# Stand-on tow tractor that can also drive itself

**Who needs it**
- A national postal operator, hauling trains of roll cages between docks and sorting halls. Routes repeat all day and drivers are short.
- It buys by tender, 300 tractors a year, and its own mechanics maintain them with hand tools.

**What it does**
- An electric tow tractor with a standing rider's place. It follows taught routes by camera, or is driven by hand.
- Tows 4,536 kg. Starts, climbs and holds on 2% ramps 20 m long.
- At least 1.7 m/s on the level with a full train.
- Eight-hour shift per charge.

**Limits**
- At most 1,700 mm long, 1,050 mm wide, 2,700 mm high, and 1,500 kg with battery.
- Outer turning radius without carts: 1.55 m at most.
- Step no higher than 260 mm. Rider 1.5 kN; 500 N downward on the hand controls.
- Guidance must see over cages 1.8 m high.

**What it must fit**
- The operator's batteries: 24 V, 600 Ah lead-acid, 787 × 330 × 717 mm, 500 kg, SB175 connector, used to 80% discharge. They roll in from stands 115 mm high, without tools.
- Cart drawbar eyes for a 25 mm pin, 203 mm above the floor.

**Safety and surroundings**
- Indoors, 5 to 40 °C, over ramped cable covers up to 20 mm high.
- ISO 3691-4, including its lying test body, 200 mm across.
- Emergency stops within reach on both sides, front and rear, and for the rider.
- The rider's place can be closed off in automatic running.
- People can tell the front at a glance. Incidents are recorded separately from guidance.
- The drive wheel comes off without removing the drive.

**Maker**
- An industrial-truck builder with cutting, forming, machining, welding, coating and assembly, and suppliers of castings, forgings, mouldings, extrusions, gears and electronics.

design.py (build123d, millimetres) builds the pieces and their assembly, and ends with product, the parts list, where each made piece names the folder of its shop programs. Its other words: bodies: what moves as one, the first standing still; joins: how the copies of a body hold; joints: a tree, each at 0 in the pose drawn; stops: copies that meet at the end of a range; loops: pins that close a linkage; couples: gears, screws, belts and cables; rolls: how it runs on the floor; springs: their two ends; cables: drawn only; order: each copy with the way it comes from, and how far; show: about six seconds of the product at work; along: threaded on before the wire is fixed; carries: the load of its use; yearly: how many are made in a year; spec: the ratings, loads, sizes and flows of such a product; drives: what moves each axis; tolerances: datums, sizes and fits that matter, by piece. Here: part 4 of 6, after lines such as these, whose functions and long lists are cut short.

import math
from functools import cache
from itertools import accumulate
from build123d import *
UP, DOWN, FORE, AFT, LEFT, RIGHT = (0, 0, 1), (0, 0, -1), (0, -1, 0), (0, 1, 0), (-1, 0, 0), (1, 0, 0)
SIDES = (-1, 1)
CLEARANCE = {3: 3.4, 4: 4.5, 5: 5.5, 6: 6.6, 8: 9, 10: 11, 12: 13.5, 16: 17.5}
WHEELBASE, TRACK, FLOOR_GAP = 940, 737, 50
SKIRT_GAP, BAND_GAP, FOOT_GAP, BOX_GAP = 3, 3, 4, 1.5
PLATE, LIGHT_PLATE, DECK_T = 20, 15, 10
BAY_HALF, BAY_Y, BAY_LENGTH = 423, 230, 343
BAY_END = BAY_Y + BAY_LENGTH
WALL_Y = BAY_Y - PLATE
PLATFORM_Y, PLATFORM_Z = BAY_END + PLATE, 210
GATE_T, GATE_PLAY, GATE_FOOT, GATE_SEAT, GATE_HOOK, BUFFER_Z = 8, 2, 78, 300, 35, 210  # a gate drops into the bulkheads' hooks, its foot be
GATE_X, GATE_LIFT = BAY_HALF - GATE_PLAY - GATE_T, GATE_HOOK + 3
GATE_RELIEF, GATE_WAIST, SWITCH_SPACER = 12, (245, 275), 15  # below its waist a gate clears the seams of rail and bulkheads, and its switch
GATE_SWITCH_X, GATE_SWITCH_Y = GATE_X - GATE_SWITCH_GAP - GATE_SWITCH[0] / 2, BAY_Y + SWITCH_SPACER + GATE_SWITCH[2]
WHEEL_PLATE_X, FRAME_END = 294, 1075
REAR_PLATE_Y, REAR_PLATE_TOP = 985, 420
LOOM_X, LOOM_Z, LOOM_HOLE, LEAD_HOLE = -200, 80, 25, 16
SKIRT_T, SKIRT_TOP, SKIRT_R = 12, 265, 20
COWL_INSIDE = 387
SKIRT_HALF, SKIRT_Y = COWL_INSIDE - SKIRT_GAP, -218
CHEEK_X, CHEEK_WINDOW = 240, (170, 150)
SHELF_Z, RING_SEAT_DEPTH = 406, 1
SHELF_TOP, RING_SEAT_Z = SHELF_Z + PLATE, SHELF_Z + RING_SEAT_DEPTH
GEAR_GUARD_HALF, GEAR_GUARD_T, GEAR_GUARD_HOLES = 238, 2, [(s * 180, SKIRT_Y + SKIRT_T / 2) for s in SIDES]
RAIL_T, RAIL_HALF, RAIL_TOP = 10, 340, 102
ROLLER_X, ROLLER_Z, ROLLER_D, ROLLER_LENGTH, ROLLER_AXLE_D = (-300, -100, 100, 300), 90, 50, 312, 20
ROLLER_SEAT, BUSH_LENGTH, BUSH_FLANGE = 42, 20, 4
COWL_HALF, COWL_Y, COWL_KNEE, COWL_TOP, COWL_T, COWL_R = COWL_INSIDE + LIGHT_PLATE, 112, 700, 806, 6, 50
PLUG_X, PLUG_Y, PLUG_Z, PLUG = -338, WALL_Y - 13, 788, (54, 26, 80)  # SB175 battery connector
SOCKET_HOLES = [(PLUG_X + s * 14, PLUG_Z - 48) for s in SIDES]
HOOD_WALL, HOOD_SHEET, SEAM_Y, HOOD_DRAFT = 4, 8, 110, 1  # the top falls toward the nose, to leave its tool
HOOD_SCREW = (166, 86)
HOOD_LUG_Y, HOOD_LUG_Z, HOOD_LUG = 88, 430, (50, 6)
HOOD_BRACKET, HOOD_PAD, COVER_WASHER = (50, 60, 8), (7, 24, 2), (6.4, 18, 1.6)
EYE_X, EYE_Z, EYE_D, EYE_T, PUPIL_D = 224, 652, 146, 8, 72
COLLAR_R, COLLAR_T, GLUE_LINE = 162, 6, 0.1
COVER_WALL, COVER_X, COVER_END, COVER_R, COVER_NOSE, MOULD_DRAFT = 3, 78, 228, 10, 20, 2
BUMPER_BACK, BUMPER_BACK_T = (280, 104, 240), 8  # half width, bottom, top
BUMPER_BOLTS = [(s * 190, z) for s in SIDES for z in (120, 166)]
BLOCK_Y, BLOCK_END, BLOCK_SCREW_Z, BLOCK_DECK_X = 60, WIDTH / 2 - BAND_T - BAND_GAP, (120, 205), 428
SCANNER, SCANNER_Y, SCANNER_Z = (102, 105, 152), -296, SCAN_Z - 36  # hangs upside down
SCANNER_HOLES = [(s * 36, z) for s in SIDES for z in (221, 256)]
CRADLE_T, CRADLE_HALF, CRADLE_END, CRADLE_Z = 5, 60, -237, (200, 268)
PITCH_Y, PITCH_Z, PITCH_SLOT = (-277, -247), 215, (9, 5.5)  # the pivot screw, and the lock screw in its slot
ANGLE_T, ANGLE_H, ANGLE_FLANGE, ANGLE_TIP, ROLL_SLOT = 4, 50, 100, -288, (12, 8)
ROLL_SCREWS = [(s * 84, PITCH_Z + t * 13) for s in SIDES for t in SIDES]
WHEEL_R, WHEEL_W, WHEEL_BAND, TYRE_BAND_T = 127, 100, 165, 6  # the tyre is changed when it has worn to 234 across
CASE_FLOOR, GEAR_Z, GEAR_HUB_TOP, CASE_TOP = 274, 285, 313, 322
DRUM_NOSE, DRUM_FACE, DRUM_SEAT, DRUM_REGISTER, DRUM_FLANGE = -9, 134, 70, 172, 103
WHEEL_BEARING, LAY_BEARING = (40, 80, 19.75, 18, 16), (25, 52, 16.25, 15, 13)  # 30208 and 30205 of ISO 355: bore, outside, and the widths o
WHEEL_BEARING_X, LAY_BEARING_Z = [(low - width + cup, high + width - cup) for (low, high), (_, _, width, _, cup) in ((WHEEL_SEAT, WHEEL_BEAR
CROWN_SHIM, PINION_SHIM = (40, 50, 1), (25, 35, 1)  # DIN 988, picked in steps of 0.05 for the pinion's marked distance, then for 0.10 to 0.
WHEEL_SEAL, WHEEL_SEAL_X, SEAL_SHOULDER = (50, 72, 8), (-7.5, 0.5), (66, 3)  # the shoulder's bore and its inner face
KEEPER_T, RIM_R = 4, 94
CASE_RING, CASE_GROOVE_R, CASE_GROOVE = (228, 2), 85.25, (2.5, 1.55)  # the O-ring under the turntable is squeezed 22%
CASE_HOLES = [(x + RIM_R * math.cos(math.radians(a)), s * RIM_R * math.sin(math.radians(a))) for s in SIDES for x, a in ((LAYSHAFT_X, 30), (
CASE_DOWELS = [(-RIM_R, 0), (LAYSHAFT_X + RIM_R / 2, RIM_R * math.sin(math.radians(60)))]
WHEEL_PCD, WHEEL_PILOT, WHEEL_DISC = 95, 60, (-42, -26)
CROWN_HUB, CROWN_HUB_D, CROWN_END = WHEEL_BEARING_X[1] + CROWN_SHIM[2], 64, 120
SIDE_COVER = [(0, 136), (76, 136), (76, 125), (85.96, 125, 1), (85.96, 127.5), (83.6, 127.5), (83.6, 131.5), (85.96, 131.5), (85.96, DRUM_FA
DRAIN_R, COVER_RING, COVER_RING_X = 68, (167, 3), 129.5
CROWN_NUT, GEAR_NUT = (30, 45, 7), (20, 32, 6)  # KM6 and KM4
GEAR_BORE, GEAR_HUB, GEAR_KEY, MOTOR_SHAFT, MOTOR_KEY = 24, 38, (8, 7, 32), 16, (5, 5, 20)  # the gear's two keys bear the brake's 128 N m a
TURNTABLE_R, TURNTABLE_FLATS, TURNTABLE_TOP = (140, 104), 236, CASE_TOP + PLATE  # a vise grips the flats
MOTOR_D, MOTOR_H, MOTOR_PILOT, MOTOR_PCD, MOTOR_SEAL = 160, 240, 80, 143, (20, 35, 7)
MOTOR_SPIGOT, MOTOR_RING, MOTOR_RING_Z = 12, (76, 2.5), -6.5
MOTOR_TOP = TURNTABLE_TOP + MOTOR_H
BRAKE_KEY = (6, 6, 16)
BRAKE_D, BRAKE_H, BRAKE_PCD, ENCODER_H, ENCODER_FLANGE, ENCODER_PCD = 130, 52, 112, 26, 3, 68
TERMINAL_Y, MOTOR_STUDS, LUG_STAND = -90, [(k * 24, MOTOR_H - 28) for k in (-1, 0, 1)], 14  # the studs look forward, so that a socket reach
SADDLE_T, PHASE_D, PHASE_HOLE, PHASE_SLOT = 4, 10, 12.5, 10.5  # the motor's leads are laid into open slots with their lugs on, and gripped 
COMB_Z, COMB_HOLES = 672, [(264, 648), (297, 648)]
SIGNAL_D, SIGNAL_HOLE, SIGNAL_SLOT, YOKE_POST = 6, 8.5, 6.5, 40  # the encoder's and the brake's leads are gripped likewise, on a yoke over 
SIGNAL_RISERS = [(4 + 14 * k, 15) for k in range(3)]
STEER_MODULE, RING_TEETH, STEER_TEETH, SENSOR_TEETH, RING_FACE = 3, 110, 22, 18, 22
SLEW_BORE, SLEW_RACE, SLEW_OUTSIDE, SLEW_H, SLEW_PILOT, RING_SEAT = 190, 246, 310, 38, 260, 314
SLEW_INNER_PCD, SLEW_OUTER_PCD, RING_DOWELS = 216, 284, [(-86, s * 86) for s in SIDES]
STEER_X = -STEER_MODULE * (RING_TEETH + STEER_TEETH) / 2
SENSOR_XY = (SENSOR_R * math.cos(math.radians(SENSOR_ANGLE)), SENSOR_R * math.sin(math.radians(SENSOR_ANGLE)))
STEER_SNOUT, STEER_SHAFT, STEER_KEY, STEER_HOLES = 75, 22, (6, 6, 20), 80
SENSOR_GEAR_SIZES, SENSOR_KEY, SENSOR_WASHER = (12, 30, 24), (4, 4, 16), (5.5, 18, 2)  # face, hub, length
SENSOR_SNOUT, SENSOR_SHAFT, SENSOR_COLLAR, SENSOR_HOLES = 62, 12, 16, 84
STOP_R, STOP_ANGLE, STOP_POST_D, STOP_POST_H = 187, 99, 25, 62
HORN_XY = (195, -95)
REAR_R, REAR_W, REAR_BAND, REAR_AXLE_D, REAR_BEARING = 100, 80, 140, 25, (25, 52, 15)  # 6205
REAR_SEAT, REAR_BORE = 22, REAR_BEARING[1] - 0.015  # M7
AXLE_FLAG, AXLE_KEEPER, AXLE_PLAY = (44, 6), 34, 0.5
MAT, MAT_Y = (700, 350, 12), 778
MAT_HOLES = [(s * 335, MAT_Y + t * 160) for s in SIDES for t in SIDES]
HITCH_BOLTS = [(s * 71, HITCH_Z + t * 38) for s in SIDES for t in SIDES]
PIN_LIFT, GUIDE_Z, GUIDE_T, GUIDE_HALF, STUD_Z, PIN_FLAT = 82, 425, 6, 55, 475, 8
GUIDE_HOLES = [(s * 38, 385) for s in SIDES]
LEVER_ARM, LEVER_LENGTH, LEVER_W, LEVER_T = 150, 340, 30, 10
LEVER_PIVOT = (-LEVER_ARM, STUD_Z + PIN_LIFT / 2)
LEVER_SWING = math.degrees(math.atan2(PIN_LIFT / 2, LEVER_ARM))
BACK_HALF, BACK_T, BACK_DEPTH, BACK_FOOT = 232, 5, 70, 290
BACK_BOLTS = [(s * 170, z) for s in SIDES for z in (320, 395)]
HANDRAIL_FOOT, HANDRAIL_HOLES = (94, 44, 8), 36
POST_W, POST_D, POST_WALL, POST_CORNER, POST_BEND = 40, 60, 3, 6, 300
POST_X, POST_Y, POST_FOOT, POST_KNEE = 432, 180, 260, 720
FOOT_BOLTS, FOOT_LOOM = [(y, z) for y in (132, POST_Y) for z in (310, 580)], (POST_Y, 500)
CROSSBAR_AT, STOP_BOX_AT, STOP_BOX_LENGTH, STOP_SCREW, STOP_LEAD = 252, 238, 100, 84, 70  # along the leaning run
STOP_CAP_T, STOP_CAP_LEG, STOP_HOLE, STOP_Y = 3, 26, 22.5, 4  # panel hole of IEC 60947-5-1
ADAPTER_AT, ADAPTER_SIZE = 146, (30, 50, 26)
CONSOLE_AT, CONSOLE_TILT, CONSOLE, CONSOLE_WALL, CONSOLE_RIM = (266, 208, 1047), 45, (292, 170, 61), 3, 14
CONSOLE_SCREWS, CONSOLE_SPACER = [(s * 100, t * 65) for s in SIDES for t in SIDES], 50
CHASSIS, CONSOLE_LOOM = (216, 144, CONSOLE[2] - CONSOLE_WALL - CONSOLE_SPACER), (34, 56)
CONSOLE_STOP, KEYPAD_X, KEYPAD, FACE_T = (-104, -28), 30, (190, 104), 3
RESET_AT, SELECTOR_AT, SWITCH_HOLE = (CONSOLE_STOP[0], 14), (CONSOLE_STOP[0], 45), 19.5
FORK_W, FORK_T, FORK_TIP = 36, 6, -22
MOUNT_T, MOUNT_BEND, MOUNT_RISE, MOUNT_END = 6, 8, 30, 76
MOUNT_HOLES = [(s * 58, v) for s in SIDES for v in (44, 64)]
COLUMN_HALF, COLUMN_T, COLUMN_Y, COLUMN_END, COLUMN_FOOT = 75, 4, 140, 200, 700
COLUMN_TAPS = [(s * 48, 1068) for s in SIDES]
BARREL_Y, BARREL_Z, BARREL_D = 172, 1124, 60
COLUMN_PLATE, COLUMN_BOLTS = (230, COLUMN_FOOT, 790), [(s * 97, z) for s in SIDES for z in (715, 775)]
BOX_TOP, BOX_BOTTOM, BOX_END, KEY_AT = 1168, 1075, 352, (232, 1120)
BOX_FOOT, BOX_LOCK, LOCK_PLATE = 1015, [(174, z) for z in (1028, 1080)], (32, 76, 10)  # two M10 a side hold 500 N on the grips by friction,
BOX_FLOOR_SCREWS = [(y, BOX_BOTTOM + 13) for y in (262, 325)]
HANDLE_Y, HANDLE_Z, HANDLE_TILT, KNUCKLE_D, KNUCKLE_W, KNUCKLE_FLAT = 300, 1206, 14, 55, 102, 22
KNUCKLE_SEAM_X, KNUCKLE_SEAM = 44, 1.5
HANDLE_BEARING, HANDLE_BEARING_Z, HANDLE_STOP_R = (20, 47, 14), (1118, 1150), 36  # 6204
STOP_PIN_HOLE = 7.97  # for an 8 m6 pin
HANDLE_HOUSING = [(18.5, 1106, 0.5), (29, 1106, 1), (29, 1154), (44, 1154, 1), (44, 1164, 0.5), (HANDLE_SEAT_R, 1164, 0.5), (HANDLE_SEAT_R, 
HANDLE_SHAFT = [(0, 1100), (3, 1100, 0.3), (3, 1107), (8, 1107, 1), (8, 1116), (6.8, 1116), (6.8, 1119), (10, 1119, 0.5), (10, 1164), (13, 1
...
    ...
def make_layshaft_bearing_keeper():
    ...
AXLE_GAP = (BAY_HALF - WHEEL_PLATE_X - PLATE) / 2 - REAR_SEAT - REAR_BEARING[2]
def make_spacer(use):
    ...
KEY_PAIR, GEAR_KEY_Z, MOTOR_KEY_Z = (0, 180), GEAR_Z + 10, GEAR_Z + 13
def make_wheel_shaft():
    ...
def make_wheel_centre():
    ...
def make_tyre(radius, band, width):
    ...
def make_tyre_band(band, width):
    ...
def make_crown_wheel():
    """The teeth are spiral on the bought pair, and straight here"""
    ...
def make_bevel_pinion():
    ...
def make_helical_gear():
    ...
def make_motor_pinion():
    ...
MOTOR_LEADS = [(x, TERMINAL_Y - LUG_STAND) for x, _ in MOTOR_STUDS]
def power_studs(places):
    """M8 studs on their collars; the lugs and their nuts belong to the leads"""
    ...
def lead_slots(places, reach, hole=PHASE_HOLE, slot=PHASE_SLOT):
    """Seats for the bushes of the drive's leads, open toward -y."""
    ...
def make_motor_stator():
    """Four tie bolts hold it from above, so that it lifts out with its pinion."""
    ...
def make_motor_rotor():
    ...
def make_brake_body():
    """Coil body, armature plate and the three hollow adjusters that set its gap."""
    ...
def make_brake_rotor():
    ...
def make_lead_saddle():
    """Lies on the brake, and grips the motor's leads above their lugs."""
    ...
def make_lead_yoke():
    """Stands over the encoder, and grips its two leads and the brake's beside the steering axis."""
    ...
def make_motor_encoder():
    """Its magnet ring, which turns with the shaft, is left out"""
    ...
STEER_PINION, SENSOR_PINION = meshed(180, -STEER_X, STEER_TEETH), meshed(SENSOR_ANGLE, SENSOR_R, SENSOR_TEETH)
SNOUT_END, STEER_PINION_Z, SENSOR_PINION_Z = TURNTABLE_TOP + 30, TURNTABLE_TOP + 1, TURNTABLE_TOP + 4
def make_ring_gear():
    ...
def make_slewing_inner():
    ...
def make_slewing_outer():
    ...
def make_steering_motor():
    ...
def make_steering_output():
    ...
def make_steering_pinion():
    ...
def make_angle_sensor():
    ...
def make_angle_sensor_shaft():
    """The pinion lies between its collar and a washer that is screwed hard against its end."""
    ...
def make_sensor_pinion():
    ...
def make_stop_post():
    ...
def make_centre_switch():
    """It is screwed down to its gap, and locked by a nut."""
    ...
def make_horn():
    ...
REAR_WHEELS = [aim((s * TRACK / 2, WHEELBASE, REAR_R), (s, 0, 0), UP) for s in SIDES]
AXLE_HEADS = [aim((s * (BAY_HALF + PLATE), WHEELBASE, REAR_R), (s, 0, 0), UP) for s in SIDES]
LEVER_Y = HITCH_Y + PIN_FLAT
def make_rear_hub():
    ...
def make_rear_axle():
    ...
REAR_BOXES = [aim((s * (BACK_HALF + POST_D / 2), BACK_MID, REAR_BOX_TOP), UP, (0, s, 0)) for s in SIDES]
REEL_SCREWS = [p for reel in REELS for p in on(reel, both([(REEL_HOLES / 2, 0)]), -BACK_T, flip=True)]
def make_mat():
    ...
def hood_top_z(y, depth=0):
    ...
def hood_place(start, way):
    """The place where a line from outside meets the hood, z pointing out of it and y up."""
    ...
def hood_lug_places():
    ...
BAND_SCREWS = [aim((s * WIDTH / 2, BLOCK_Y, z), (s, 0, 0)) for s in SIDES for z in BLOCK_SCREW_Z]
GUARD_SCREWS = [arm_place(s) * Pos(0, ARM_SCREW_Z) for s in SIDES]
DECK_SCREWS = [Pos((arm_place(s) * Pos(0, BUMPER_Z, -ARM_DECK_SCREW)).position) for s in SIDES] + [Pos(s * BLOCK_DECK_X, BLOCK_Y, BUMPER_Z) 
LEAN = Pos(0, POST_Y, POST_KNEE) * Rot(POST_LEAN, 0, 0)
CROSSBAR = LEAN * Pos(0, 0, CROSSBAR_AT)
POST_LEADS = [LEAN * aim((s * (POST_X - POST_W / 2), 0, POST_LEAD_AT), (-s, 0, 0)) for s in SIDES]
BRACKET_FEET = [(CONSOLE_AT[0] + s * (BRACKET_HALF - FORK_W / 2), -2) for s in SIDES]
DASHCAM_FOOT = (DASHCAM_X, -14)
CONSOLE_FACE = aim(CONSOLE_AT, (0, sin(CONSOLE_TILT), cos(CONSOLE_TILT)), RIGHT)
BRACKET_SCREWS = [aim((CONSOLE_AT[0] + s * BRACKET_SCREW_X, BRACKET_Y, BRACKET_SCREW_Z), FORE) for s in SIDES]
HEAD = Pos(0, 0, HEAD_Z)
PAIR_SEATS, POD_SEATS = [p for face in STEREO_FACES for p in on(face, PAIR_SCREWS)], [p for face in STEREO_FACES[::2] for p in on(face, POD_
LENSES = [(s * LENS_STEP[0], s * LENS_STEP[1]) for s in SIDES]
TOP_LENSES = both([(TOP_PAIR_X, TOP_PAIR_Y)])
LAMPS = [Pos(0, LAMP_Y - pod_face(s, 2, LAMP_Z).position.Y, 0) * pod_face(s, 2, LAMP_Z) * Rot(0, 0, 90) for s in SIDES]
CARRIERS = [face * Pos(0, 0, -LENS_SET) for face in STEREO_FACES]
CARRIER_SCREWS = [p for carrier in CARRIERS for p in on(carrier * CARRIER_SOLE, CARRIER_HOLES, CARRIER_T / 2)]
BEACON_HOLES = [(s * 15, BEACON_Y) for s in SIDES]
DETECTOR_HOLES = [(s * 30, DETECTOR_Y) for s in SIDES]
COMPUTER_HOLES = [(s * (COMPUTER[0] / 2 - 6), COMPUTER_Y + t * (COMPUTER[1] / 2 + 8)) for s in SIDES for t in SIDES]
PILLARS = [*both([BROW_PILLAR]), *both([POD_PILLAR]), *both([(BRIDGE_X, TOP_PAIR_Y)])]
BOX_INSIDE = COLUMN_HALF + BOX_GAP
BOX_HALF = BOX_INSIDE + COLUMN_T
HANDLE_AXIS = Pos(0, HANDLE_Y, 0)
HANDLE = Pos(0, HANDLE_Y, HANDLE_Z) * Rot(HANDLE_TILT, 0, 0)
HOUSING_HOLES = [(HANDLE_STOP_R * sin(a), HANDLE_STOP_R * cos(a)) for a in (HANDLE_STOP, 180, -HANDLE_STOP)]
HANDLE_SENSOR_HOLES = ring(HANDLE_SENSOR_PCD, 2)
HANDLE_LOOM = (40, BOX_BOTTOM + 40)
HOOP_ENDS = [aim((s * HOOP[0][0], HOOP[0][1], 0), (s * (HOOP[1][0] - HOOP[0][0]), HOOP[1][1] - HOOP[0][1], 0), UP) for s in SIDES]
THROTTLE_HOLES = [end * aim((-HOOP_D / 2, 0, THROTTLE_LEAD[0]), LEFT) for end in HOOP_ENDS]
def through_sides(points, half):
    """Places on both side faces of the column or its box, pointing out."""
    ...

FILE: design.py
@cache
def make_keys():
    """They stand on the switch's face, without their blade or their turn"""
    with BuildPart() as keys:
        with BuildSketch(Plane.XZ):
            span(-4, 4, 5, 16)
            with Locations((0, 24)):
                Circle(11)
            with Locations((-32, 28)):
                Circle(10)
            span(-24, -8, 25, 28)
            span(-68, -38, 25, 32)
        extrude(amount=1, both=True)
    return keys.part


@cache
def make_handle_housing():
    with BuildPart() as housing:
        turn(HANDLE_HOUSING)
        holes(on(Pos(), HOUSING_HOLES, BOX_TOP - COLUMN_T), 6, 11)
        tapped(on(Pos(), HANDLE_SENSOR_HOLES, HANDLE_HOUSING[0][1]), 4, 8)
    return housing.part


@cache
def make_handle_shaft():
    with BuildPart() as shaft:
        turn(HANDLE_SHAFT)
        with Locations(*on(Pos(), both([(KNUCKLE_SCREW_X, 0)]), HANDLE_Z - KNUCKLE_FLAT - 8, flip=True)):
            CounterSinkHole(CLEARANCE[6] / 2, 6.8, counter_sink_angle=90)
        holes([(0, HANDLE_STOP_R, HANDLE_Z - KNUCKLE_FLAT)], STOP_PIN_HOLE)
    return shaft.part


@cache
def make_friction_ring():
    """Felt, drawn 0.4 into the collar that it presses on"""
    return plain_ring(37, 50, 2.4)


@cache
def make_handle_sensor():
    with BuildPart() as sensor:
        with BuildSketch():
            SlotOverall(HANDLE_SENSOR_PCD + 10, 38)
        extrude(amount=3)
        rod(36, 0, 20)
        holes([(0, 0)], 7, 10)
        holes(HANDLE_SENSOR_HOLES, CLEARANCE[4])
    return sensor.part


KNUCKLE = [(0, -KNUCKLE_W / 2), (KNUCKLE_D / 2, -KNUCKLE_W / 2, 2), (KNUCKLE_D / 2, KNUCKLE_W / 2, 2), (0, KNUCKLE_W / 2)]


@cache
def make_knuckle():
    """Its flat looks along +x."""
    with BuildPart() as knuckle:
        turn(KNUCKLE)
        with Locations(*[(0, 0, s * KNUCKLE_SEAM_X - KNUCKLE_SEAM / 2) for s in SIDES]):
            add(plain_ring(KNUCKLE_D - 2 * KNUCKLE_SEAM, KNUCKLE_D + 2, KNUCKLE_SEAM), mode=Mode.SUBTRACT)
        block(KNUCKLE_FLAT, 40, -40, 40, -60, 60, Mode.SUBTRACT)
        tapped([aim((KNUCKLE_FLAT, 0, s * KNUCKLE_SCREW_X), RIGHT) for s in SIDES], 6, 14)
        holes([aim((KNUCKLE_FLAT, 0, 0), RIGHT)], 12, 8)
    return knuckle.part


@cache
def make_handle_hoop():
    with BuildPart() as hoop:
        with BuildLine():
            FilletPolyline(*both(HOOP), radius=HOOP_R)
        with BuildSketch(Plane(HOOP_ENDS[1])):
            Circle(HOOP_D / 2)
            Circle(HOOP_D / 2 - HOOP_WALL, mode=Mode.SUBTRACT)
        sweep()
        holes(on(Pos(), HOOP_SCREWS, -HOOP_D / 2), HOOP_CORE, 2 * HOOP_WALL)
        holes(THROTTLE_HOLES, THROTTLE_LEAD[1], 2 * HOOP_WALL)
    return hoop.part


def shell_section(front, rear, depth, crowns, radius, wall):
    """Draws a section of the handle, widest at its parting."""
    lean = tan(SHELL_DRAFT)
    corners = [(front + depth * lean, -depth), (rear - depth * lean, -depth), (rear, 0), (rear - crowns[1] * lean, crowns[1]), (front + crowns[0] * lean, crowns[0]), (front, 0)]
    outline([(*p, radius - wall) if k % 3 < 2 else p for k, p in enumerate(inset(corners, wall))])


def drafted_end(at, way):
    """Cuts the open part off there, leaning in from the parting."""
    for s in SIDES:
        split(bisect_by=Plane(at, z_dir=Vector(way) * cos(SHELL_DRAFT) + Vector(0, 0, s * sin(SHELL_DRAFT))), keep=Keep.BOTTOM)


@cache
def shell_body(wall):
    """Wing and stem of the handle as one solid, or with a wall the room inside them."""
    with BuildPart() as stem:
        for v, half, crown in STEM:
            with BuildSketch(Plane(across(v))):
                shell_section(-half, half, SHELL_DEPTH - 1, (crown, crown), 15, wall)
        loft()
        drafted_end((0, STEM[-1][0] - 1 - wall, 0), AFT)
    with BuildPart() as body:
        for x, rear, crown in both(WING):
            with BuildSketch(Plane.YZ.offset(x)):
                shell_section(WING_FRONT, rear, SHELL_DEPTH, (18, crown), 13, wall)
        loft()
        for s in SIDES:
            drafted_end((s * (WING[0][0] - 1 - wall), 0, 0), (s, 0, 0))
        add(stem.part)
    return body.part


def key_pads(low, high, more, draft, mode):
    """The outlines of display and horn keys, so much larger at low, and widening upward by draft."""
    for at in [(0, DISPLAY_V), *both([HORN_KEY])]:
        with BuildPart(mode=Mode.PRIVATE) as pad:
            for z in (low, high):
                gain = more + (z - low) * tan(draft)
                with BuildSketch(Plane.XY.offset(z)), Locations(at):
                    if at[0]:
                        SlotOverall(HORN_KEY_SIZE[1] + 2 * gain, HORN_KEY_SIZE[0] + 2 * gain, rotation=90)
                    else:
                        RectangleRounded(DISPLAY[0] + 2 * gain, DISPLAY[1] + 2 * gain, 2 + gain)
            loft(ruled=True)
        add(pad.part, mode=mode)


def shell_seams():
    wide, deep = SHELL_SEAM
    with BuildPart() as seams:
        with BuildSketch(Plane.XY.offset(SHELL_DEPTH)), Locations(*[(0, v) for v in SHELL_SEAMS]):
            Rectangle(120, wide)
        extrude(amount=SHELL_DEPTH, taper=-MOULD_DRAFT)
        add(shell_body(deep), mode=Mode.SUBTRACT)
    return seams.part


def wing_keys():
    wide, high = WING_KEY
    with BuildPart() as keys:
        with BuildSketch(Plane.XY.offset(SHELL_DEPTH)), Locations(*both(WING_KEYS)):
            RectangleRounded(wide, wide, 3, rotation=45)
        extrude(amount=SHELL_DEPTH, taper=SHELL_DRAFT)
        add(Pos(0, 0, high) * shell_body(0), mode=Mode.INTERSECT)
    return keys.part


def shell_outside(side):
    """What the cavity forms of the upper (1) or lower (-1) shell."""
    with BuildPart() as body:
        add(shell_body(0))
        if side > 0:
            add(shell_seams(), mode=Mode.SUBTRACT)
            add(wing_keys())
            key_pads(KEY_FLOOR - 5, KEY_FLOOR + 9, 4, -4, Mode.ADD)
            key_pads(KEY_FLOOR, KEY_FLOOR + 12, 0.3, MOULD_DRAFT, Mode.SUBTRACT)
        else:
            with Locations(*SHELL_SCREWS):
                post(9, -SHELL_WALL, -30, 1, Mode.SUBTRACT)
    return body.part


def shell_room(side):
    """What the core forms: the room, the screws' bosses and the seats of hoop and knuckle"""
    with BuildPart() as room:
        add(shell_body(SHELL_WALL))
        for at, depth in zip(SHELL_SCREWS, 2 * SHELL_BOSS):
            with Locations(at):
                post(8.5 if side > 0 else 14, -side, side * 40, 0.6, Mode.SUBTRACT)
                rod(3.4 if side > 0 else CLEARANCE[4], -5, 13.5)
                post(3.1, depth, 13.5, 0.6)
        if side > 0:
            key_pads(KEY_FLOOR - SHELL_WALL, KEY_FLOOR + 12, 3.3, MOULD_DRAFT, Mode.SUBTRACT)
        else:
            with Locations(*HOOP_SCREWS):
                post(10, 2 - HOOP_D / 2, -30, 1, Mode.SUBTRACT)
                rod(CLEARANCE[4], -30, 0)
        for at, d in [((0, DISPLAY_V), 18), *[(key, 8) for key in both([HORN_KEY])]] if side > 0 else [((0, DISPLAY_V), HANDLE_LEAD_HOLE)]:
            with Locations(at):
                rod(d, 0, KEY_FLOOR + 1 if side > 0 else -SHELL_DEPTH - 1)
        with Locations(*[Pos(0, HOOP_V) * Rot(0, 90, 0), *[end * Pos(0, 0, 198) for end in HOOP_ENDS]]):
            rod(HOOP_D + HOOP_PLAY, -200, 200)
        with Locations(Rot(0, 90, 0)):
            half = KNUCKLE_W / 2 + 1
            turn([(0, -half - 1.5), (KNUCKLE_D / 2 + 2, -half), (KNUCKLE_D / 2 + 2, half), (0, half + 1.5)])
    return room.part


def handle_shell(side):
    with BuildPart() as shell:
        add(shell_outside(side))
        add(shell_room(side), mode=Mode.SUBTRACT)
        split(bisect_by=Plane.XY.offset(side * SHELL_GAP / 2), keep=Keep.TOP if side > 0 else Keep.BOTTOM)
    return shell.part


@cache
def make_upper_handle_shell():
    return handle_shell(1)


@cache
def make_lower_handle_shell():
    return handle_shell(-1)


@cache
def make_display():
    with BuildPart() as display:
        with BuildSketch():
            RectangleRounded(*DISPLAY, 2)
        extrude(amount=8)
    return display.part


@cache
def make_horn_key():
    """Key and case are one piece"""
    with BuildPart() as key:
        with BuildSketch():
            SlotOverall(*HORN_KEY_SIZE[::-1], rotation=90)
        extrude(amount=11)
        fillet(key.edges().group_by(Axis.Z)[-1], 2.5)
    return key.part


@cache
def make_thumb_wheel():
    """The sprung wheel and its clamp are one piece"""
    with BuildPart() as wheel:
        turn(sleeve(HOOP_D, *THUMB_WHEEL, 3))
        with PolarLocations(THUMB_WHEEL[0] / 2 + 2, 10):
            Cylinder(4.5, 80, mode=Mode.SUBTRACT)
    return wheel.part


@cache
def make_grip():
    with BuildPart() as grip:
        turn(sleeve(0.97 * HOOP_D, *GRIP, 1))
    return grip.part


# ---------------------------------------------------------------- Battery and electrics

PANEL_FACE = across(WALL_Y - PANEL_T)
BATTERY_AT = Pos(0, BATTERY_Y, BATTERY_Z)
BATTERY_LEADS = (-175, -10)


@cache
def make_battery_tray():
    long, wide, high = BATTERY
    top = BATTERY_TOP - BATTERY_Z - 3
    with BuildPart() as tray:
        block(-long / 2, long / 2, -wide / 2, wide / 2, 0, top)
        block(-3 * CELL[0], 3 * CELL[0], -CELL[1], CELL[1], BATTERY_WALL, top, Mode.SUBTRACT)
        block(-320, 320, -wide, wide, high, top, Mode.SUBTRACT)
        holes([aim((0, 0, top - 35), RIGHT)], 30)
    return tray.part


@cache
def make_battery_lid():
    with BuildPart() as lid:
        with BuildSketch():
            RectangleRounded(*BATTERY[:2], 4)
        extrude(amount=3)
        holes([BATTERY_LEADS], 60)
    return lid.part


@cache
def make_battery_cell():
    with BuildPart() as cell:
        Box(CELL[0] - 0.6, CELL[1] - 0.6, CELL[2], align=(Align.CENTER, Align.CENTER, Align.MIN))
        with Locations(*both([(CELL_POST_X, 0)])):
            rod(22, CELL[2], CELL[2] + 12)
    return cell.part


@cache
def make_vent_cap():
    with BuildPart() as cap:
        turn([(0, 0), (18, 0), (18, 14), (24, 14), (24, 28, 3), (0, 28)])
    return cap.part


@cache
def make_cell_link(length):
    with BuildPart() as link:
        with BuildSketch():
            SlotCenterToCenter(length, 26)
        extrude(amount=9)
    return link.part


@cache
def make_battery_plug(holes_in_it):
    """One half of the SB175 connector; the halves stand end to end, without their hooked overlap"""
    wide, thick, long = PLUG
    with BuildPart() as plug:
        block(-wide / 2, wide / 2, -thick / 2, thick / 2, 0, long)
        with Locations((0, 0, long - 22)), GridLocations(wide, 1, 2, 1):
            for k in range(-2, 3):
                block(-1.5, 1.5, -thick, thick, 8 * k - 2, 8 * k + 2, Mode.SUBTRACT)
        block(-2, 2, -thick, 4 - thick / 2, long - 33, long - 19, Mode.SUBTRACT)
        block(-wide, wide, -thick, 0.6 - thick / 2, 24, 25, Mode.SUBTRACT)
        holes(on(across(-thick / 2), [(0, long - z) for z in (12, 41, 48)]), 4, 4)
        holes(on(across(-thick / 2), both([(11, long - 23), (22, long - 23)])), 3, 1)
        holes(on(Pos(), both([(13, 0)]), long), 16, 14)
        if holes_in_it:
            holes([aim((x - PLUG_X, 0, PLUG_Z - z), AFT) for x, z in SOCKET_HOLES], CLEARANCE[6])
    return plug.part


def unit_holes(name):
    """The fixing holes of a panel unit, from its middle."""
    wide, high, _ = UNITS[name][1]
    if wide > high and high < 100:
        return both([(wide / 2 - 7, 0)])
    return [(x, s * (high / 2 - 7)) for s in SIDES for x in ((10 - wide / 2, wide / 2 - 10) if wide > 100 else (0,))]


def unit_studs(name):
    wide = UNITS[name][1][0]
    motor = [((k - 2) * wide / 6, 45) for k in range(5)]
    return {"Traction controller": motor, "Steering controller": motor, "Fuse block": both([(30, 0)]), "Steering fuse": both([(20, 0)]), **dict.fromkeys(CONTACTORS, both([(16, 10)]))}.get(name, [])


def unit_sockets(name):
    """Each lead's socket, from the unit's middle."""
    rows, drop = SOCKETS.get(name, []), UNITS[name][1][1] / 5 if unit_studs(name) else 0
    return {lead: ((i - (len(row) - 1) / 2) * SOCKET_PITCH, ((len(rows) - 1) / 2 - k) * SOCKET_PITCH - drop) for k, row in enumerate(rows) for i, lead in enumerate(row)}


UNIT_SCREWS = [(UNITS[name][0][0] + x, UNITS[name][0][1] + y) for name in UNITS for x, y in unit_holes(name)]
BOARD_POSTS = [(BOARD_AT[0] + x, BOARD_AT[1] + y) for x, y in BOARD_HOLES]
PHASE_Y = WALL_Y - PANEL_T - UNITS["Traction controller"][1][2] - LUG_STAND
PHASE_LEADS = [(UNITS["Traction controller"][0][0] + x, PHASE_Y) for x, _ in unit_studs("Traction controller")[2:]]
SIGNAL_LEADS = [(x - 16, y - 12) for x, y in PHASE_LEADS]


@cache
def make_unit(name):
    """A cased electrical unit on its flange, with its power studs and signal sockets."""
    wide, high, deep = UNITS[name][1]
    flat = wide > high and high < 100
    with BuildPart() as unit:
        with BuildSketch():
            RectangleRounded(wide, high, 5)
        extrude(amount=UNIT_FLANGE)
        with BuildSketch():
            RectangleRounded(wide - (30 if flat else 2), high - (2 if flat else 30), 6)
        extrude(amount=deep)
        for at in unit_sockets(name).values():
            with Locations((*at, deep)):
                keyed_socket(*SOCKET)
        if unit_studs(name):
            power_studs(on(Pos(), unit_studs(name), deep))
        holes(unit_holes(name), CLEARANCE[5])
    return unit.part


@cache
def make_electrical_panel():
    with BuildPart() as panel:
        with BuildSketch():
            outline(both(PANEL))
        extrude(amount=PANEL_T)
        holes(PANEL_SCREWS, CLEARANCE[8])
        holes(COMB_HOLES, 6)
        holes(UNIT_SCREWS, 5)
        holes(BOARD_POSTS, 3)
    return panel.part


@cache
def make_lead_comb():
    """Grips the drive's six leads above the controller"""
    level, upright = COMB_Z - SADDLE_T / 2, WALL_Y - PANEL_T - SADDLE_T / 2
    left, front = SIGNAL_LEADS[0][0] - 12, SIGNAL_LEADS[0][1] - 9
    with BuildPart() as comb:
        with BuildSketch(Plane.YZ.offset(left)):
            bent([(front, level), (upright, level), (upright, COMB_HOLES[0][1] - 12)], SADDLE_T, SADDLE_T)
        extrude(amount=PHASE_LEADS[-1][0] + 16 - left)
        lead_slots(on(Pos(), PHASE_LEADS, COMB_Z), PHASE_Y - front + 1)
        lead_slots(on(Pos(), SIGNAL_LEADS, COMB_Z), 12, SIGNAL_HOLE, SIGNAL_SLOT)
        holes(on(PANEL_FACE, COMB_HOLES), CLEARANCE[6], 5)
    return comb.part


@cache
def make_interface_board():
    with BuildPart() as board:
        with BuildSketch():
            RectangleRounded(*BOARD[:2], 3)
        extrude(amount=BOARD[2])
        holes(BOARD_HOLES, 3.2)
    return board.part


# ---------------------------------------------------------------- Where the pieces stand


def flipped(place, z):
    return place * Pos(0, 0, z) * Rot(180, 0, 0)


def facing_aft(y, points):
    return [aim((x, y, z), AFT) for x, z in points]


def facing_out(x, points):
    return [aim((s * x, y, z), (s, 0, 0)) for s in SIDES for y, z in points]


def pair(x, thickness):
    """The places of a left and a right plate whose inner faces are x from the middle."""
    return [along(-x - thickness), along(x)]


FLOOR = Pos()
ROLLERS = [aim((x, BATTERY_Y, ROLLER_Z), AFT) for x in ROLLER_X]
ROLLER_BUSHES = [p for roller in ROLLERS for p in (roller * Pos(0, 0, -ROLLER_LENGTH / 2 - BUSH_FLANGE), flipped(roller, ROLLER_LENGTH / 2 + BUSH_FLANGE))]
WHEEL_BEARINGS = [AXLE * Pos(0, 0, WHEEL_BEARING_X[0]), flipped(AXLE, WHEEL_BEARING_X[1])]
LAY_BEARINGS = [LAYSHAFT * Pos(0, 0, LAY_BEARING_Z[0]), flipped(LAYSHAFT, LAY_BEARING_Z[1])]
GEAR_KEYS = [LAY_GEARS * Rot(0, 0, angle) * key_place(GEAR_BORE, GEAR_KEY, GEAR_KEY_Z) for angle in KEY_PAIR]
REAR_BEARINGS = [wheel * Pos(0, 0, z) for wheel in REAR_WHEELS for z in (-REAR_SEAT - REAR_BEARING[2], REAR_SEAT)]
AXLE_SPACERS = [wheel * Pos(0, 0, z) for wheel in REAR_WHEELS for z in (AXLE_PLAY - AXLE_GAP - REAR_SEAT - REAR_BEARING[2], REAR_SEAT + REAR_BEARING[2])]
HANDLE_BEARINGS = [HANDLE_AXIS * Pos(0, 0, z) for z in HANDLE_BEARING_Z]
SENSOR_GEAR, STEER_GEAR = SENSOR_PINION * Pos(0, 0, SENSOR_PINION_Z), STEER_PINION * Pos(0, 0, STEER_PINION_Z)
STOP_BOXES = [LEAN * Pos(s * POST_X, -POST_D, STOP_BOX_AT) for s in SIDES]
STOP_CAPS = [*STOP_BOXES, *REAR_BOXES]
STOP_BUTTONS = [*[box * Pos(0, STOP_Y, STOP_CAP_T) for box in STOP_CAPS], CONSOLE_FACE * Pos(*CONSOLE_STOP, FACE_T)]
CAMERAS = [HEAD * p for carrier in CARRIERS for p in on(carrier, LENSES)] + on(HEAD, TOP_LENSES, BRIDGE_Z + CARRIER_T)
LAMP_HOLES = [HEAD * p for lamp in LAMPS for p in on(lamp, both([(LAMP_SCREW, 0)]))]
KEY_SWITCH = aim((-BOX_HALF, *KEY_AT), LEFT, UP)
RESET, SELECTOR = on(CONSOLE_FACE, [RESET_AT, SELECTOR_AT], FACE_T)
LEVER = across(LEVER_Y + LEVER_T + 1) * Pos(*LEVER_PIVOT) * Rot(0, 0, -LEVER_SWING)
EYES = [hood_place((s * EYE_X, -600, EYE_Z), AFT) for s in SIDES]
ADAPTER = LEAN * aim((POST_W / 2 - POST_X, 0, ADAPTER_AT), RIGHT, AFT)
CELL_TOP = BATTERY_Z + BATTERY_WALL + CELL[2]
CELL_LINKS = [Pos(x + CELL[0] / 2, y, CELL_TOP + 12) for x, y in CELLS if x < 2 * CELL[0]]
END_LINK = Pos(CELLS[-1][0] + CELL_POST_X, BATTERY_Y, CELL_TOP + 12) * Rot(0, 0, 90)
UNIT_AT = {name: PANEL_FACE * Pos(*middle) for name, (middle, _) in UNITS.items()}
BRACKET_Z = COWL_TOP - COWL_T
HOOD_TOP_SEATS, HOOD_SIDE_SEATS = on(FLOOR, both([HOOD_SCREW]), hood_top_z(HOOD_SCREW[1] + 9, -COLLAR_T)), hood_lug_places()
HEAD_COVER_SEATS = on(HEAD, PILLARS[:2], BROW_H) + on(HEAD, PILLARS[2:4], POD_H + GLUE_LINE + POD_LID_T)
POD_LIDS = [HEAD * Pos(0, 0, POD_H + GLUE_LINE + POD_LID_T / 2) * Rot(0, angle, 0) for angle in (180, 0)]
PAIR_POSTS = [HEAD * p for carrier in CARRIERS for p in on(carrier, PAIR_SCREWS)]
POD_NUTS = [flipped(HEAD * seat, -HEAD_WALL) for seat in POD_SEATS]
ON_WASHER = Pos(0, 0, COVER_WASHER[2])
SADDLE = Pos(0, 0, MOTOR_TOP + BRAKE_H)
YOKE = SADDLE * Pos(0, 0, ENCODER_FLANGE + YOKE_POST)
RIVET_NUTS = on(CROSSBAR, [*BRACKET_FEET, DASHCAM_FOOT], POST_W / 2)
STOP_CAP_SCREWS = [box * aim((0, -POST_D / 2, -STOP_SCREW), FORE) for box in STOP_CAPS]
CAP_NUTS = [flipped(screw, -POST_WALL - STOP_CAP_T) for screw in STOP_CAP_SCREWS]
FLOOR_NUTS = [flipped(side, -2) for side in through_sides(BOX_FLOOR_SCREWS, BOX_INSIDE)]

# Each size of cable bush: its hole, its bore, its length, and the plate and place of each copy
BUSHES = {
    "Loom bush": (LOOM_HOLE, 22, PLATE, [("Front bulkhead-1", aim((LOOM_X, WALL_Y, LOOM_Z), FORE)), ("Rear bulkhead-1", aim((LOOM_X, PLATFORM_Y, LOOM_Z), AFT)), ("Rear plate-1", aim((LOOM_X, REAR_PLATE_Y, LOOM_Z), AFT))]),
    "Platform bush": (LOOM_HOLE, 22, DECK_T, [("Platform-1", flipped(Pos(*MAT_LOOM), PLATFORM_Z))]),
    "Post bush": (LOOM_HOLE, 22, 30, [(f"Cowl side-{k}", aim((s * COWL_INSIDE, *FOOT_LOOM), (-s, 0, 0))) for k, s in enumerate(SIDES, 1)]),
    "Lead bush": (LEAD_HOLE, 13, 8, [
        *[(name, box * aim((0, POST_D / 2 - POST_WALL, -STOP_LEAD), FORE)) for name, box in zip(("Stop box-1", "Stop box-2", "Rear stop box-1", "Rear stop box-2"), STOP_CAPS)],
        *zip(("Left post-1", "Right post-1"), POST_LEADS), ("Steering box-1", aim((HANDLE_LOOM[0], BOX_END + 10 + COLUMN_T / 2, HANDLE_LOOM[1]), AFT)),
        *[("Front bulkhead-1", place) for place in on(across(WALL_Y), GATE_LEADS)]]),
    "Console bush": (LEAD_HOLE, 13, MOUNT_T + CONSOLE_WALL + CHASSIS[2], [("Console mount-1", flipped(CONSOLE_FACE * Pos(*CONSOLE_LOOM), -CONSOLE[2] - MOUNT_T))]),
    "Phase bush": (PHASE_HOLE, PHASE_D, SADDLE_T, [*[("Lead saddle-1", place) for place in on(SADDLE, MOTOR_LEADS, SADDLE_T)], *[("Lead comb-1", place) for place in on(FLOOR, PHASE_LEADS, COMB_Z)]]),
    "Signal bush": (SIGNAL_HOLE, SIGNAL_D, SADDLE_T, [*[("Lead yoke-1", place) for place in on(YOKE, SIGNAL_RISERS, SADDLE_T)], *[("Lead comb-1", place) for place in on(FLOOR, SIGNAL_LEADS, COMB_Z)]]),
    "Handle bush": (HANDLE_LEAD_HOLE, 6, SHELL_WALL, [("Lower handle shell-1", flipped(HANDLE * Pos(0, DISPLAY_V), -SHELL_DEPTH))]),
}

# Each screw and pin: its standard, diameter, length and places
# Every screw in a metal thread is set with medium thread locker, the motor pinion's and the wheel's with strong
FASTENERS = {
    "Skirt screw": ("ISO10642", 10, 30, SKIRT_SCREWS),
    "Skirt side screw": ("ISO7380", 10, 30, through_sides(SKIRT_SIDE_HOLES, COWL_HALF)),
    "Shelf screw": ("ISO4762", 10, 40, on(FLOOR, SHELF_SCREWS, SHELF_TOP)),
    "Gate switch screw": ("ISO4762", 4, 40, facing_aft(GATE_SWITCH_Y, GATE_SWITCH_SCREWS)),
    "Gear guard screw": ("ISO7380", 6, 12, on(FLOOR, GEAR_GUARD_HOLES, SKIRT_TOP + GEAR_GUARD_T)),
    "Mat screw": ("ISO7380", 6, 16, on(FLOOR, MAT_HOLES, PLATFORM_Z + DECK_T + MAT[2] - 6)),
    "Axle screw": ("ISO7380", 8, 20, [head * Pos(AXLE_KEEPER, 0, AXLE_FLAG[1]) for head in AXLE_HEADS]),
    "Hitch bolt": ("ISO4017", 16, 40, facing_aft(REAR_PLATE_Y + PLATE, HITCH_BOLTS)),
    "Backrest bolt": ("ISO4017", 12, 25, facing_aft(REAR_PLATE_Y + BACK_T, BACK_BOLTS)),
    "Guide screw": ("ISO4762", 8, 25, facing_aft(REAR_PLATE_Y + BACK_T + GUIDE_T, GUIDE_HOLES)),
    "Lever post screw": ("ISO7380", 8, 20, on(across(REAR_PLATE_Y), [LEVER_PIVOT])),
    "Hand rail screw": ("ISO7380", 8, 16, on(FLOOR, HANDRAIL_SCREWS, PLATFORM_Z + DECK_T + HANDRAIL_FOOT[2])),
    "Reel screw": ("ISO7380", 6, 16, REEL_SCREWS),
    "Wheel keeper screw": ("ISO4762", 5, 12, on(AXLE, WHEEL_KEEPER_HOLES, DRUM_SEAT + KEEPER_T)),
    "Layshaft keeper screw": ("ISO4762", 5, 12, on(LAYSHAFT, LAY_KEEPER_HOLES, CASE_FLOOR + KEEPER_T)),

    "Side cover screw": ("ISO4762", 6, 20, on(AXLE, DRUM_HOLES, SIDE_COVER[-1][1])),
    "Wheel bolt": ("ISO4762", 12, 30, on(AXLE, WHEEL_HOLES, WHEEL_DISC[0], flip=True)),
    "Motor screw": ("ISO4762", 6, 250, on(FLOOR, MOTOR_HOLES, MOTOR_TOP)),
    "Motor pinion screw": ("ISO4762", 6, 12, [flipped(FLOOR, GEAR_Z - 2)]),
    "Case screw": ("ISO4762", 8, 25, on(FLOOR, CASE_HOLES, TURNTABLE_TOP - 9)),
    "Case dowel": ("ISO2338", 8, 24, on(FLOOR, CASE_DOWELS, CASE_TOP - 12)),
    "Ring dowel": ("ISO2338", 8, 30, on(FLOOR, RING_DOWELS, TURNTABLE_TOP - 14)),
    "Inner race screw": ("ISO4762", 10, 70, on(FLOOR, SLEW_INNER_HOLES, TURNTABLE_TOP + RING_FACE + SLEW_H)),
    "Outer race screw": ("ISO4762", 10, 40, on(FLOOR, SLEW_OUTER_HOLES, SHELF_TOP)),
    "Steering stop screw": ("ISO4017", 10, 16, on(FLOOR, [(STOP_R, 0)], TURNTABLE_TOP)),
    "Stop post screw": ("ISO4762", 10, 40, on(FLOOR, STOP_POSTS, SHELF_TOP)),
    "Brake screw": ("ISO4762", 6, 65, on(SADDLE, BRAKE_HOLES, SADDLE_T)),
    "Comb screw": ("ISO4762", 6, 10, on(PANEL_FACE, COMB_HOLES, SADDLE_T)),
    "Yoke screw": ("ISO4762", 4, 10, on(YOKE, ENCODER_HOLES, SADDLE_T)),
    "Steering motor screw": ("ISO4762", 8, 25, on(FLOOR, STEER_SCREWS, SHELF_TOP + 12)),
    "Steering pinion screw": ("ISO4762", 8, 16, [flipped(STEER_GEAR, -3)]),
    "Angle sensor screw": ("ISO4762", 6, 20, on(FLOOR, SENSOR_SCREWS, SHELF_TOP + 6)),
    "Sensor pinion screw": ("ISO4762", 5, 10, [flipped(SENSOR_GEAR, -SENSOR_WASHER[2])]),
    "Panel screw": ("ISO4762", 8, 25, on(PANEL_FACE, PANEL_SCREWS)),
    "Unit screw": ("ISO4762", 5, 12, on(PANEL_FACE, UNIT_SCREWS, UNIT_FLANGE)),
    "Board screw": ("ISO4762", 3, 6, on(PANEL_FACE, BOARD_POSTS, BOARD_STANDOFF + BOARD[2])),
    "Socket screw": ("ISO4762", 6, 35, on(across(WALL_Y - PLUG[1]), SOCKET_HOLES)),
    "Column bolt": ("ISO4762", 10, 25, on(across(COLUMN_END), COLUMN_BOLTS)),
    "Accessory screw": ("ISO7380", 4, 6, on(across(COLUMN_Y), COLUMN_TAPS)),
    "Box bolt": ("ISO4762", 10, 180, through_sides([(BARREL_Y, BARREL_Z)], BOX_HALF)[1:]),
    "Box screw": ("ISO7380", 10, 20, through_sides(BOX_LOCK, BOX_HALF)),
    "Box floor screw": ("ISO7380", 4, 10, through_sides(BOX_FLOOR_SCREWS, BOX_HALF)),
    "Housing screw": ("ISO4762", 6, 12, on(HANDLE_AXIS, HOUSING_HOLES, BOX_TOP)),
    "Handle stop pin": ("ISO8734", 8, 14, on(HANDLE_AXIS, [(0, HANDLE_STOP_R)], BOX_TOP + 1.5)),
    "Knuckle screw": ("ISO10642", 6, 20, on(HANDLE_AXIS, both([(KNUCKLE_SCREW_X, 0)]), HANDLE_Z - KNUCKLE_FLAT - 8, flip=True)),
    "Handle sensor screw": ("ISO4762", 4, 10, on(HANDLE_AXIS, HANDLE_SENSOR_HOLES, HANDLE_HOUSING[0][1] - 3, flip=True)),
    "Shell screw": ("TAPPING", 4.2, 16, on(HANDLE, SHELL_SCREWS, -SHELL_WALL, flip=True)),
    "Hoop screw": ("TAPPING", 4.2, 13, on(HANDLE, HOOP_SCREWS, -SHELL_DEPTH, flip=True)),
    "Hood top screw": ("ISO7380", 6, 20, [seat * ON_WASHER for seat in HOOD_TOP_SEATS]),
    "Hood side screw": ("ISO7380", 6, 12, [seat * ON_WASHER for seat in HOOD_SIDE_SEATS]),
    "Bumper bolt": ("ISO4017", 12, 20, on(across(SKIRT_Y - BUMPER_BACK_T), BUMPER_BOLTS)),
    "Band screw": ("ISO10642", 8, 25, BAND_SCREWS),
    "Guard screw": ("ISO7380", 10, 25, GUARD_SCREWS),
    "Deck screw": ("ISO7380", 6, 16, DECK_SCREWS),
    "Scanner screw": ("ISO4762", 5, 12, facing_aft(SCANNER_Y + CRADLE_T, SCANNER_HOLES)),
    "Scanner pitch screw": ("ISO4762", 5, 12, through_sides([(y, PITCH_Z) for y in PITCH_Y], CRADLE_HALF + ANGLE_T)),
    "Scanner bracket screw": ("ISO4762", 6, 14, on(across(SKIRT_Y - BUMPER_BACK_T - ANGLE_T), ROLL_SCREWS)),
    "Post bolt": ("ISO4762", 12, 25, [p for y, z in FOOT_BOLTS for p in facing_out(POST_X - POST_W / 2 + POST_WALL * (y == POST_Y), [(y, z)])]),
    "Stop cap screw": ("ISO7380", 6, 12, STOP_CAP_SCREWS),
    "Console bracket screw": ("ISO4762", 6, 20, on(CROSSBAR, BRACKET_FEET, POST_W / 2 + FORK_T)),
    "Console screw": ("ISO7380", 6, 16, BRACKET_SCREWS),
    "Console mount screw": ("ISO7380", 5, 16, on(CONSOLE_FACE, MOUNT_HOLES, -CONSOLE[2] - MOUNT_T, flip=True)),
    "Console face screw": ("ISO7380", 4, 10, on(CONSOLE_FACE, CONSOLE_SCREWS, FACE_T)),
    "Dashcam screw": ("ISO7380", 6, 20, on(CROSSBAR, [DASHCAM_FOOT], POST_W / 2 + 6)),
    "Hatch screw": ("ISO7380", 5, 8, on(HEAD, HATCH_SCREWS, -HATCH_T, flip=True)),
    "Carrier screw": ("ISO7380", 5, 10, [HEAD * p for p in CARRIER_SCREWS]),
    "Camera screw": ("ISO4762", 5, 12, [flipped(p, -CARRIER_T) for p in CAMERAS]),
    "Computer screw": ("ISO7380", 5, 8, on(HEAD, COMPUTER_HOLES, HEAD_BASE_T + 3)),
    "Pillar screw": ("ISO7380", 6, 16, on(HEAD, PILLARS, flip=True)),
    "Bridge screw": ("ISO7380", 6, 16, on(HEAD, PILLARS[4:], BRIDGE_Z + CARRIER_T)),
    "Head cover screw": ("ISO7380", 6, 16, [seat * ON_WASHER for seat in HEAD_COVER_SEATS]),
    "Pair screw": ("ISO7380", 4, 10, [HEAD * seat for seat in PAIR_SEATS]),
    "Pod screw": ("ISO7380", 4, 10, [HEAD * seat for seat in POD_SEATS]),
    "Lamp screw": ("ISO7380", 4, 20, [p * Pos(0, 0, LAMP[2]) for p in LAMP_HOLES]),
    "Beacon screw": ("ISO7380", 4, 10, on(HEAD, BEACON_HOLES, BROW_H - HEAD_WALL, flip=True)),
    "Detector screw": ("ISO7380", 4, 12, on(HEAD, DETECTOR_HOLES, HEAD_BASE_T)),
}
# The washers under some of them: bore, outside and thickness
WASHERS = {"Scanner pitch": (5.3, 15, 1.2), "Scanner bracket": (6.4, 17, 3), "Console bracket": (6.4, 12, 1.6), "Guard": (10.5, 20, 2)}


def fastener(name):
    standard, d, length, _ = FASTENERS[name]
    shapes = {"ISO4762": cap_screw, "ISO7380": button_screw, "ISO10642": sunk_screw, "ISO4017": hex_bolt, "TAPPING": tapping_screw, "ISO2338": dowel, "ISO8734": dowel}
    return shapes[standard](d, length)


def fitted(name):
    *_, lift = WASHERS.get(name.removesuffix(" screw"), [0])
    return [place * Pos(0, 0, lift) * fastener(name) for place in FASTENERS[name][3]]


def washers(name):
    return [place * plain_ring(*WASHERS[name]) for place in FASTENERS[f"{name} screw"][3]]


def bushes(name):
    *sizes, seats = BUSHES[name]
    return [place * cable_bush(*sizes) for _, place in seats]


if __name__ == "__main__":
    assembly = Compound(children=[
        across(BAY_Y) * make_front_bulkhead(),  # Front bulkhead-1
        across(PLATFORM_Y) * make_rear_bulkhead(),  # Rear bulkhead-1
        *[place * make_side_rail() for place in pair(BAY_HALF, PLATE)],  # Side rail
        *[place * make_wheel_plate() for place in pair(WHEEL_PLATE_X, PLATE)],  # Wheel plate
        *[place * make_tail_plate() for place in on(across(FRAME_END), both([(-TRACK / 2, PLATFORM_Z)]))],  # Tail plate
        across(REAR_PLATE_Y) * make_rear_plate(),  # Rear plate-1
        Pos(0, 0, PLATFORM_Z) * make_platform(),  # Platform-1
        Pos(0, 0, FLOOR_GAP) * make_bay_floor(),  # Bay floor-1
        *[across(y) * make_roller_rail() for y in (BAY_Y + RAIL_T, BAY_END)],  # Roller rail
        *[place * make_cowl_side() for place in pair(COWL_INSIDE, LIGHT_PLATE)],  # Cowl side
        FLOOR * make_cowl_top(),  # Cowl top-1
        FLOOR * make_skirt(),  # Skirt-1
        *[place * make_skirt_shim() for place in pair(SKIRT_HALF, SKIRT_GAP)],  # Skirt shim
        *[place * make_cheek() for place in pair(CHEEK_X, PLATE)],  # Cheek
        Pos(0, 0, SHELF_Z) * make_drive_shelf(),  # Drive shelf-1
        FLOOR * make_gear_guard(),  # Gear guard-1
        *[aim((0, BLOCK_Y, 0), (0, -s, 0), (s, 0, 0)) * make_bumper_block() for s in SIDES],  # Bumper block
        *[place * make_hood_bracket() for place in on(FLOOR, both([HOOD_SCREW]), BRACKET_Z - HOOD_BRACKET[2])],  # Hood bracket
        *[place * plain_ring(*HOOD_PAD) for place in on(FLOOR, both([HOOD_SCREW]), BRACKET_Z)],  # Hood pad
        *[place * Pos(0, 0, -HOOD_WALL - HOOD_LUG[1] / 2) * Rot(0, 0, 90 - 90 * s) * make_hood_lug() for s, place in zip(SIDES, hood_lug_places())],  # Hood lug
        *[place * make_battery_gate() for place in pair(GATE_X, GATE_T)],  # Battery gate
        *[aim((s * GATE_X, BATTERY_Y, BUFFER_Z), (-s, 0, 0)) * make_gate_buffer() for s in SIDES],  # Gate buffer
        *[place * make_switch_spacer() for place in on(across(BAY_Y + SWITCH_SPACER), GATE_SWITCHES)],  # Switch spacer
        *[place * make_gate_switch() for place in on(across(GATE_SWITCH_Y), GATE_SWITCHES)],  # Gate switch
        *[place * Pos(0, 0, -ROLLER_LENGTH / 2) * make_battery_roller() for place in ROLLERS],  # Battery roller
        *[place * make_roller_bush() for place in ROLLER_BUSHES],  # Roller bush
        *[place * Pos(0, 0, -ROLLER_AXLE_LENGTH / 2) * make_roller_axle() for place in ROLLERS],  # Roller axle
        Pos(0, MAT_Y, PLATFORM_Z + DECK_T) * make_mat(),  # Presence mat-1

        FLOOR * make_gear_case(),  # Gear case-1
        AXLE * make_side_cover(),  # Side cover-1
        AXLE * Pos(0, 0, COVER_RING_X) * o_ring(*COVER_RING),  # Side cover seal-1
        AXLE * Pos(-DRAIN_R, 0, SIDE_COVER[-1][1]) * make_oil_plug(False),  # Drain plug-1
        OIL_HOLES[0] * Pos(0, 0, -1) * set_screw(12, 10),  # Level plug-1
        OIL_HOLES[1] * Pos(0, 0, 2) * make_oil_plug(True),  # Breather-1
        Pos(0, 0, CASE_TOP - CASE_GROOVE[1]) * make_case_seal(),  # Case seal-1
        *[place * taper_ring(WHEEL_BEARING, True) for place in WHEEL_BEARINGS],  # Wheel bearing cup
        *[place * taper_ring(WHEEL_BEARING, False) for place in WHEEL_BEARINGS],  # Wheel bearing cone
        WHEEL_BEARINGS[0] * Pos(0, 0, WHEEL_BEARING[2]) * make_spacer("wheel cups"),  # Wheel cup spacer-1
        WHEEL_BEARINGS[0] * Pos(0, 0, WHEEL_BEARING[3]) * make_spacer("wheel cones"),  # Wheel cone spacer-1
        AXLE * Pos(0, 0, DRUM_SEAT) * make_wheel_bearing_keeper(),  # Wheel bearing keeper-1
        AXLE * Pos(0, 0, WHEEL_SEAL_X[0]) * lip_seal(WHEEL_SEAL),  # Wheel seal-1
        AXLE * make_wheel_shaft(),  # Wheel shaft-1
        AXLE * Pos(0, 0, WHEEL_BEARING_X[1]) * plain_ring(*CROWN_SHIM),  # Crown shim-1
        AXLE * make_crown_wheel(),  # Crown wheel-1
        AXLE * Pos(0, 0, CROWN_END) * lock_nut(*CROWN_NUT),  # Crown nut-1
        AXLE * make_wheel_centre(),  # Wheel centre-1
        AXLE * make_tyre(WHEEL_R, WHEEL_BAND, WHEEL_W),  # Drive tyre-1
        AXLE * make_tyre_band(WHEEL_BAND, WHEEL_W),  # Drive tyre band-1
        LAY_GEARS * make_bevel_pinion(),  # Bevel pinion-1
        flipped(LAY_BEARINGS[0], 0) * plain_ring(*PINION_SHIM),  # Pinion shim-1
        *[place * taper_ring(LAY_BEARING, True) for place in LAY_BEARINGS],  # Layshaft bearing cup
        *[place * taper_ring(LAY_BEARING, False) for place in LAY_BEARINGS],  # Layshaft bearing cone
        LAY_BEARINGS[0] * Pos(0, 0, LAY_BEARING[2]) * make_spacer("layshaft cups"),  # Layshaft cup spacer-1
        LAY_BEARINGS[0] * Pos(0, 0, LAY_BEARING[3]) * make_spacer("layshaft cones"),  # Layshaft cone spacer-1
        LAYSHAFT * Pos(0, 0, CASE_FLOOR) * make_layshaft_bearing_keeper(),  # Layshaft bearing keeper-1
        *[place * parallel_key(GEAR_KEY) for place in GEAR_KEYS],  # Gear key
        LAY_GEARS * Pos(0, 0, GEAR_Z) * make_helical_gear(),  # Helical gear-1
        LAYSHAFT * Pos(0, 0, GEAR_HUB_TOP) * lock_nut(*GEAR_NUT),  # Gear nut-1
        Pos(0, 0, CASE_TOP) * make_turntable(),  # Turntable-1
        flipped(FLOOR, TURNTABLE_TOP - MOTOR_SPIGOT + 1 + MOTOR_SEAL[2]) * lip_seal(MOTOR_SEAL),  # Motor seal-1
        Pos(0, 0, TURNTABLE_TOP + MOTOR_RING_Z) * o_ring(*MOTOR_RING),  # Spigot seal-1
        Pos(0, 0, TURNTABLE_TOP) * make_motor_stator(),  # Traction motor-1
        FLOOR * make_motor_rotor(),  # Traction rotor-1
        key_place(MOTOR_SHAFT, MOTOR_KEY, MOTOR_KEY_Z) * parallel_key(MOTOR_KEY),  # Motor key-1
        Pos(0, 0, GEAR_Z) * make_motor_pinion(),  # Motor pinion-1
        Pos(0, 0, GEAR_Z - 2) * plain_ring(CLEARANCE[6], 22, 2),  # Motor pinion washer-1
        key_place(20, BRAKE_KEY, MOTOR_TOP + 10) * parallel_key(BRAKE_KEY),  # Brake key-1
        Pos(0, 0, MOTOR_TOP) * make_brake_rotor(),  # Brake disc-1
        Pos(0, 0, MOTOR_TOP) * make_brake_body(),  # Brake-1
        SADDLE * make_motor_encoder(),  # Motor encoder-1
        SADDLE * make_lead_saddle(),  # Lead saddle-1
        *[place * standoff(4, 7, YOKE_POST) for place in on(SADDLE, ENCODER_HOLES, ENCODER_FLANGE)],  # Yoke standoff
        YOKE * make_lead_yoke(),  # Lead yoke-1

        Pos(0, 0, TURNTABLE_TOP) * make_ring_gear(),  # Ring gear-1
        Pos(0, 0, TURNTABLE_TOP + RING_FACE) * make_slewing_inner(),  # Slewing inner race-1
        Pos(0, 0, TURNTABLE_TOP + RING_FACE) * make_slewing_outer(),  # Slewing outer race-1
        Pos(STEER_X, 0, SHELF_TOP) * make_steering_motor(),  # Steering motor-1
        STEER_PINION * make_steering_output(),  # Steering motor shaft-1
        STEER_PINION * key_place(STEER_SHAFT, STEER_KEY, STEER_PINION_Z + 13) * parallel_key(STEER_KEY),  # Steering key-1
        STEER_GEAR * make_steering_pinion(),  # Steering pinion-1
        STEER_GEAR * Pos(0, 0, -3) * plain_ring(CLEARANCE[8], 28, 3),  # Steering pinion washer-1
        Pos(*SENSOR_XY, SHELF_TOP) * make_angle_sensor(),  # Angle sensor-1
        SENSOR_GEAR * make_angle_sensor_shaft(),  # Angle sensor shaft-1
        SENSOR_GEAR * key_place(SENSOR_SHAFT, SENSOR_KEY, SENSOR_GEAR_SIZES[2] / 2) * parallel_key(SENSOR_KEY),  # Sensor key-1
        SENSOR_GEAR * make_sensor_pinion(),  # Sensor pinion-1
        flipped(SENSOR_GEAR, 0) * plain_ring(*SENSOR_WASHER),  # Sensor pinion washer-1
        *[place * make_stop_post() for place in on(FLOOR, STOP_POSTS, SHELF_Z - STOP_POST_H)],  # Stop post
        Pos(STOP_R, 0, SHELF_TOP) * make_centre_switch(),  # Centre switch-1
        Pos(STOP_R, 0, SHELF_TOP) * hexagon(18, 6, 12),  # Switch nut-1
        Pos(*HORN_XY, SHELF_TOP) * make_horn(),  # Horn-1

        *[place * make_rear_hub() for place in REAR_WHEELS],  # Rear hub
        *[place * make_tyre(REAR_R, REAR_BAND, REAR_W) for place in REAR_WHEELS],  # Rear tyre
        *[place * make_tyre_band(REAR_BAND, REAR_W) for place in REAR_WHEELS],  # Rear tyre band
        *[place * ball_ring(REAR_BEARING, True) for place in REAR_BEARINGS],  # Rear bearing outer
        *[place * ball_ring(REAR_BEARING, False) for place in REAR_BEARINGS],  # Rear bearing inner
        *[place * Pos(0, 0, -REAR_SEAT) * make_spacer("rear hub") for place in REAR_WHEELS],  # Hub spacer
        *[place * make_spacer("rear axle") for place in AXLE_SPACERS],  # Axle spacer
        *[place * make_rear_axle() for place in AXLE_HEADS],  # Rear axle
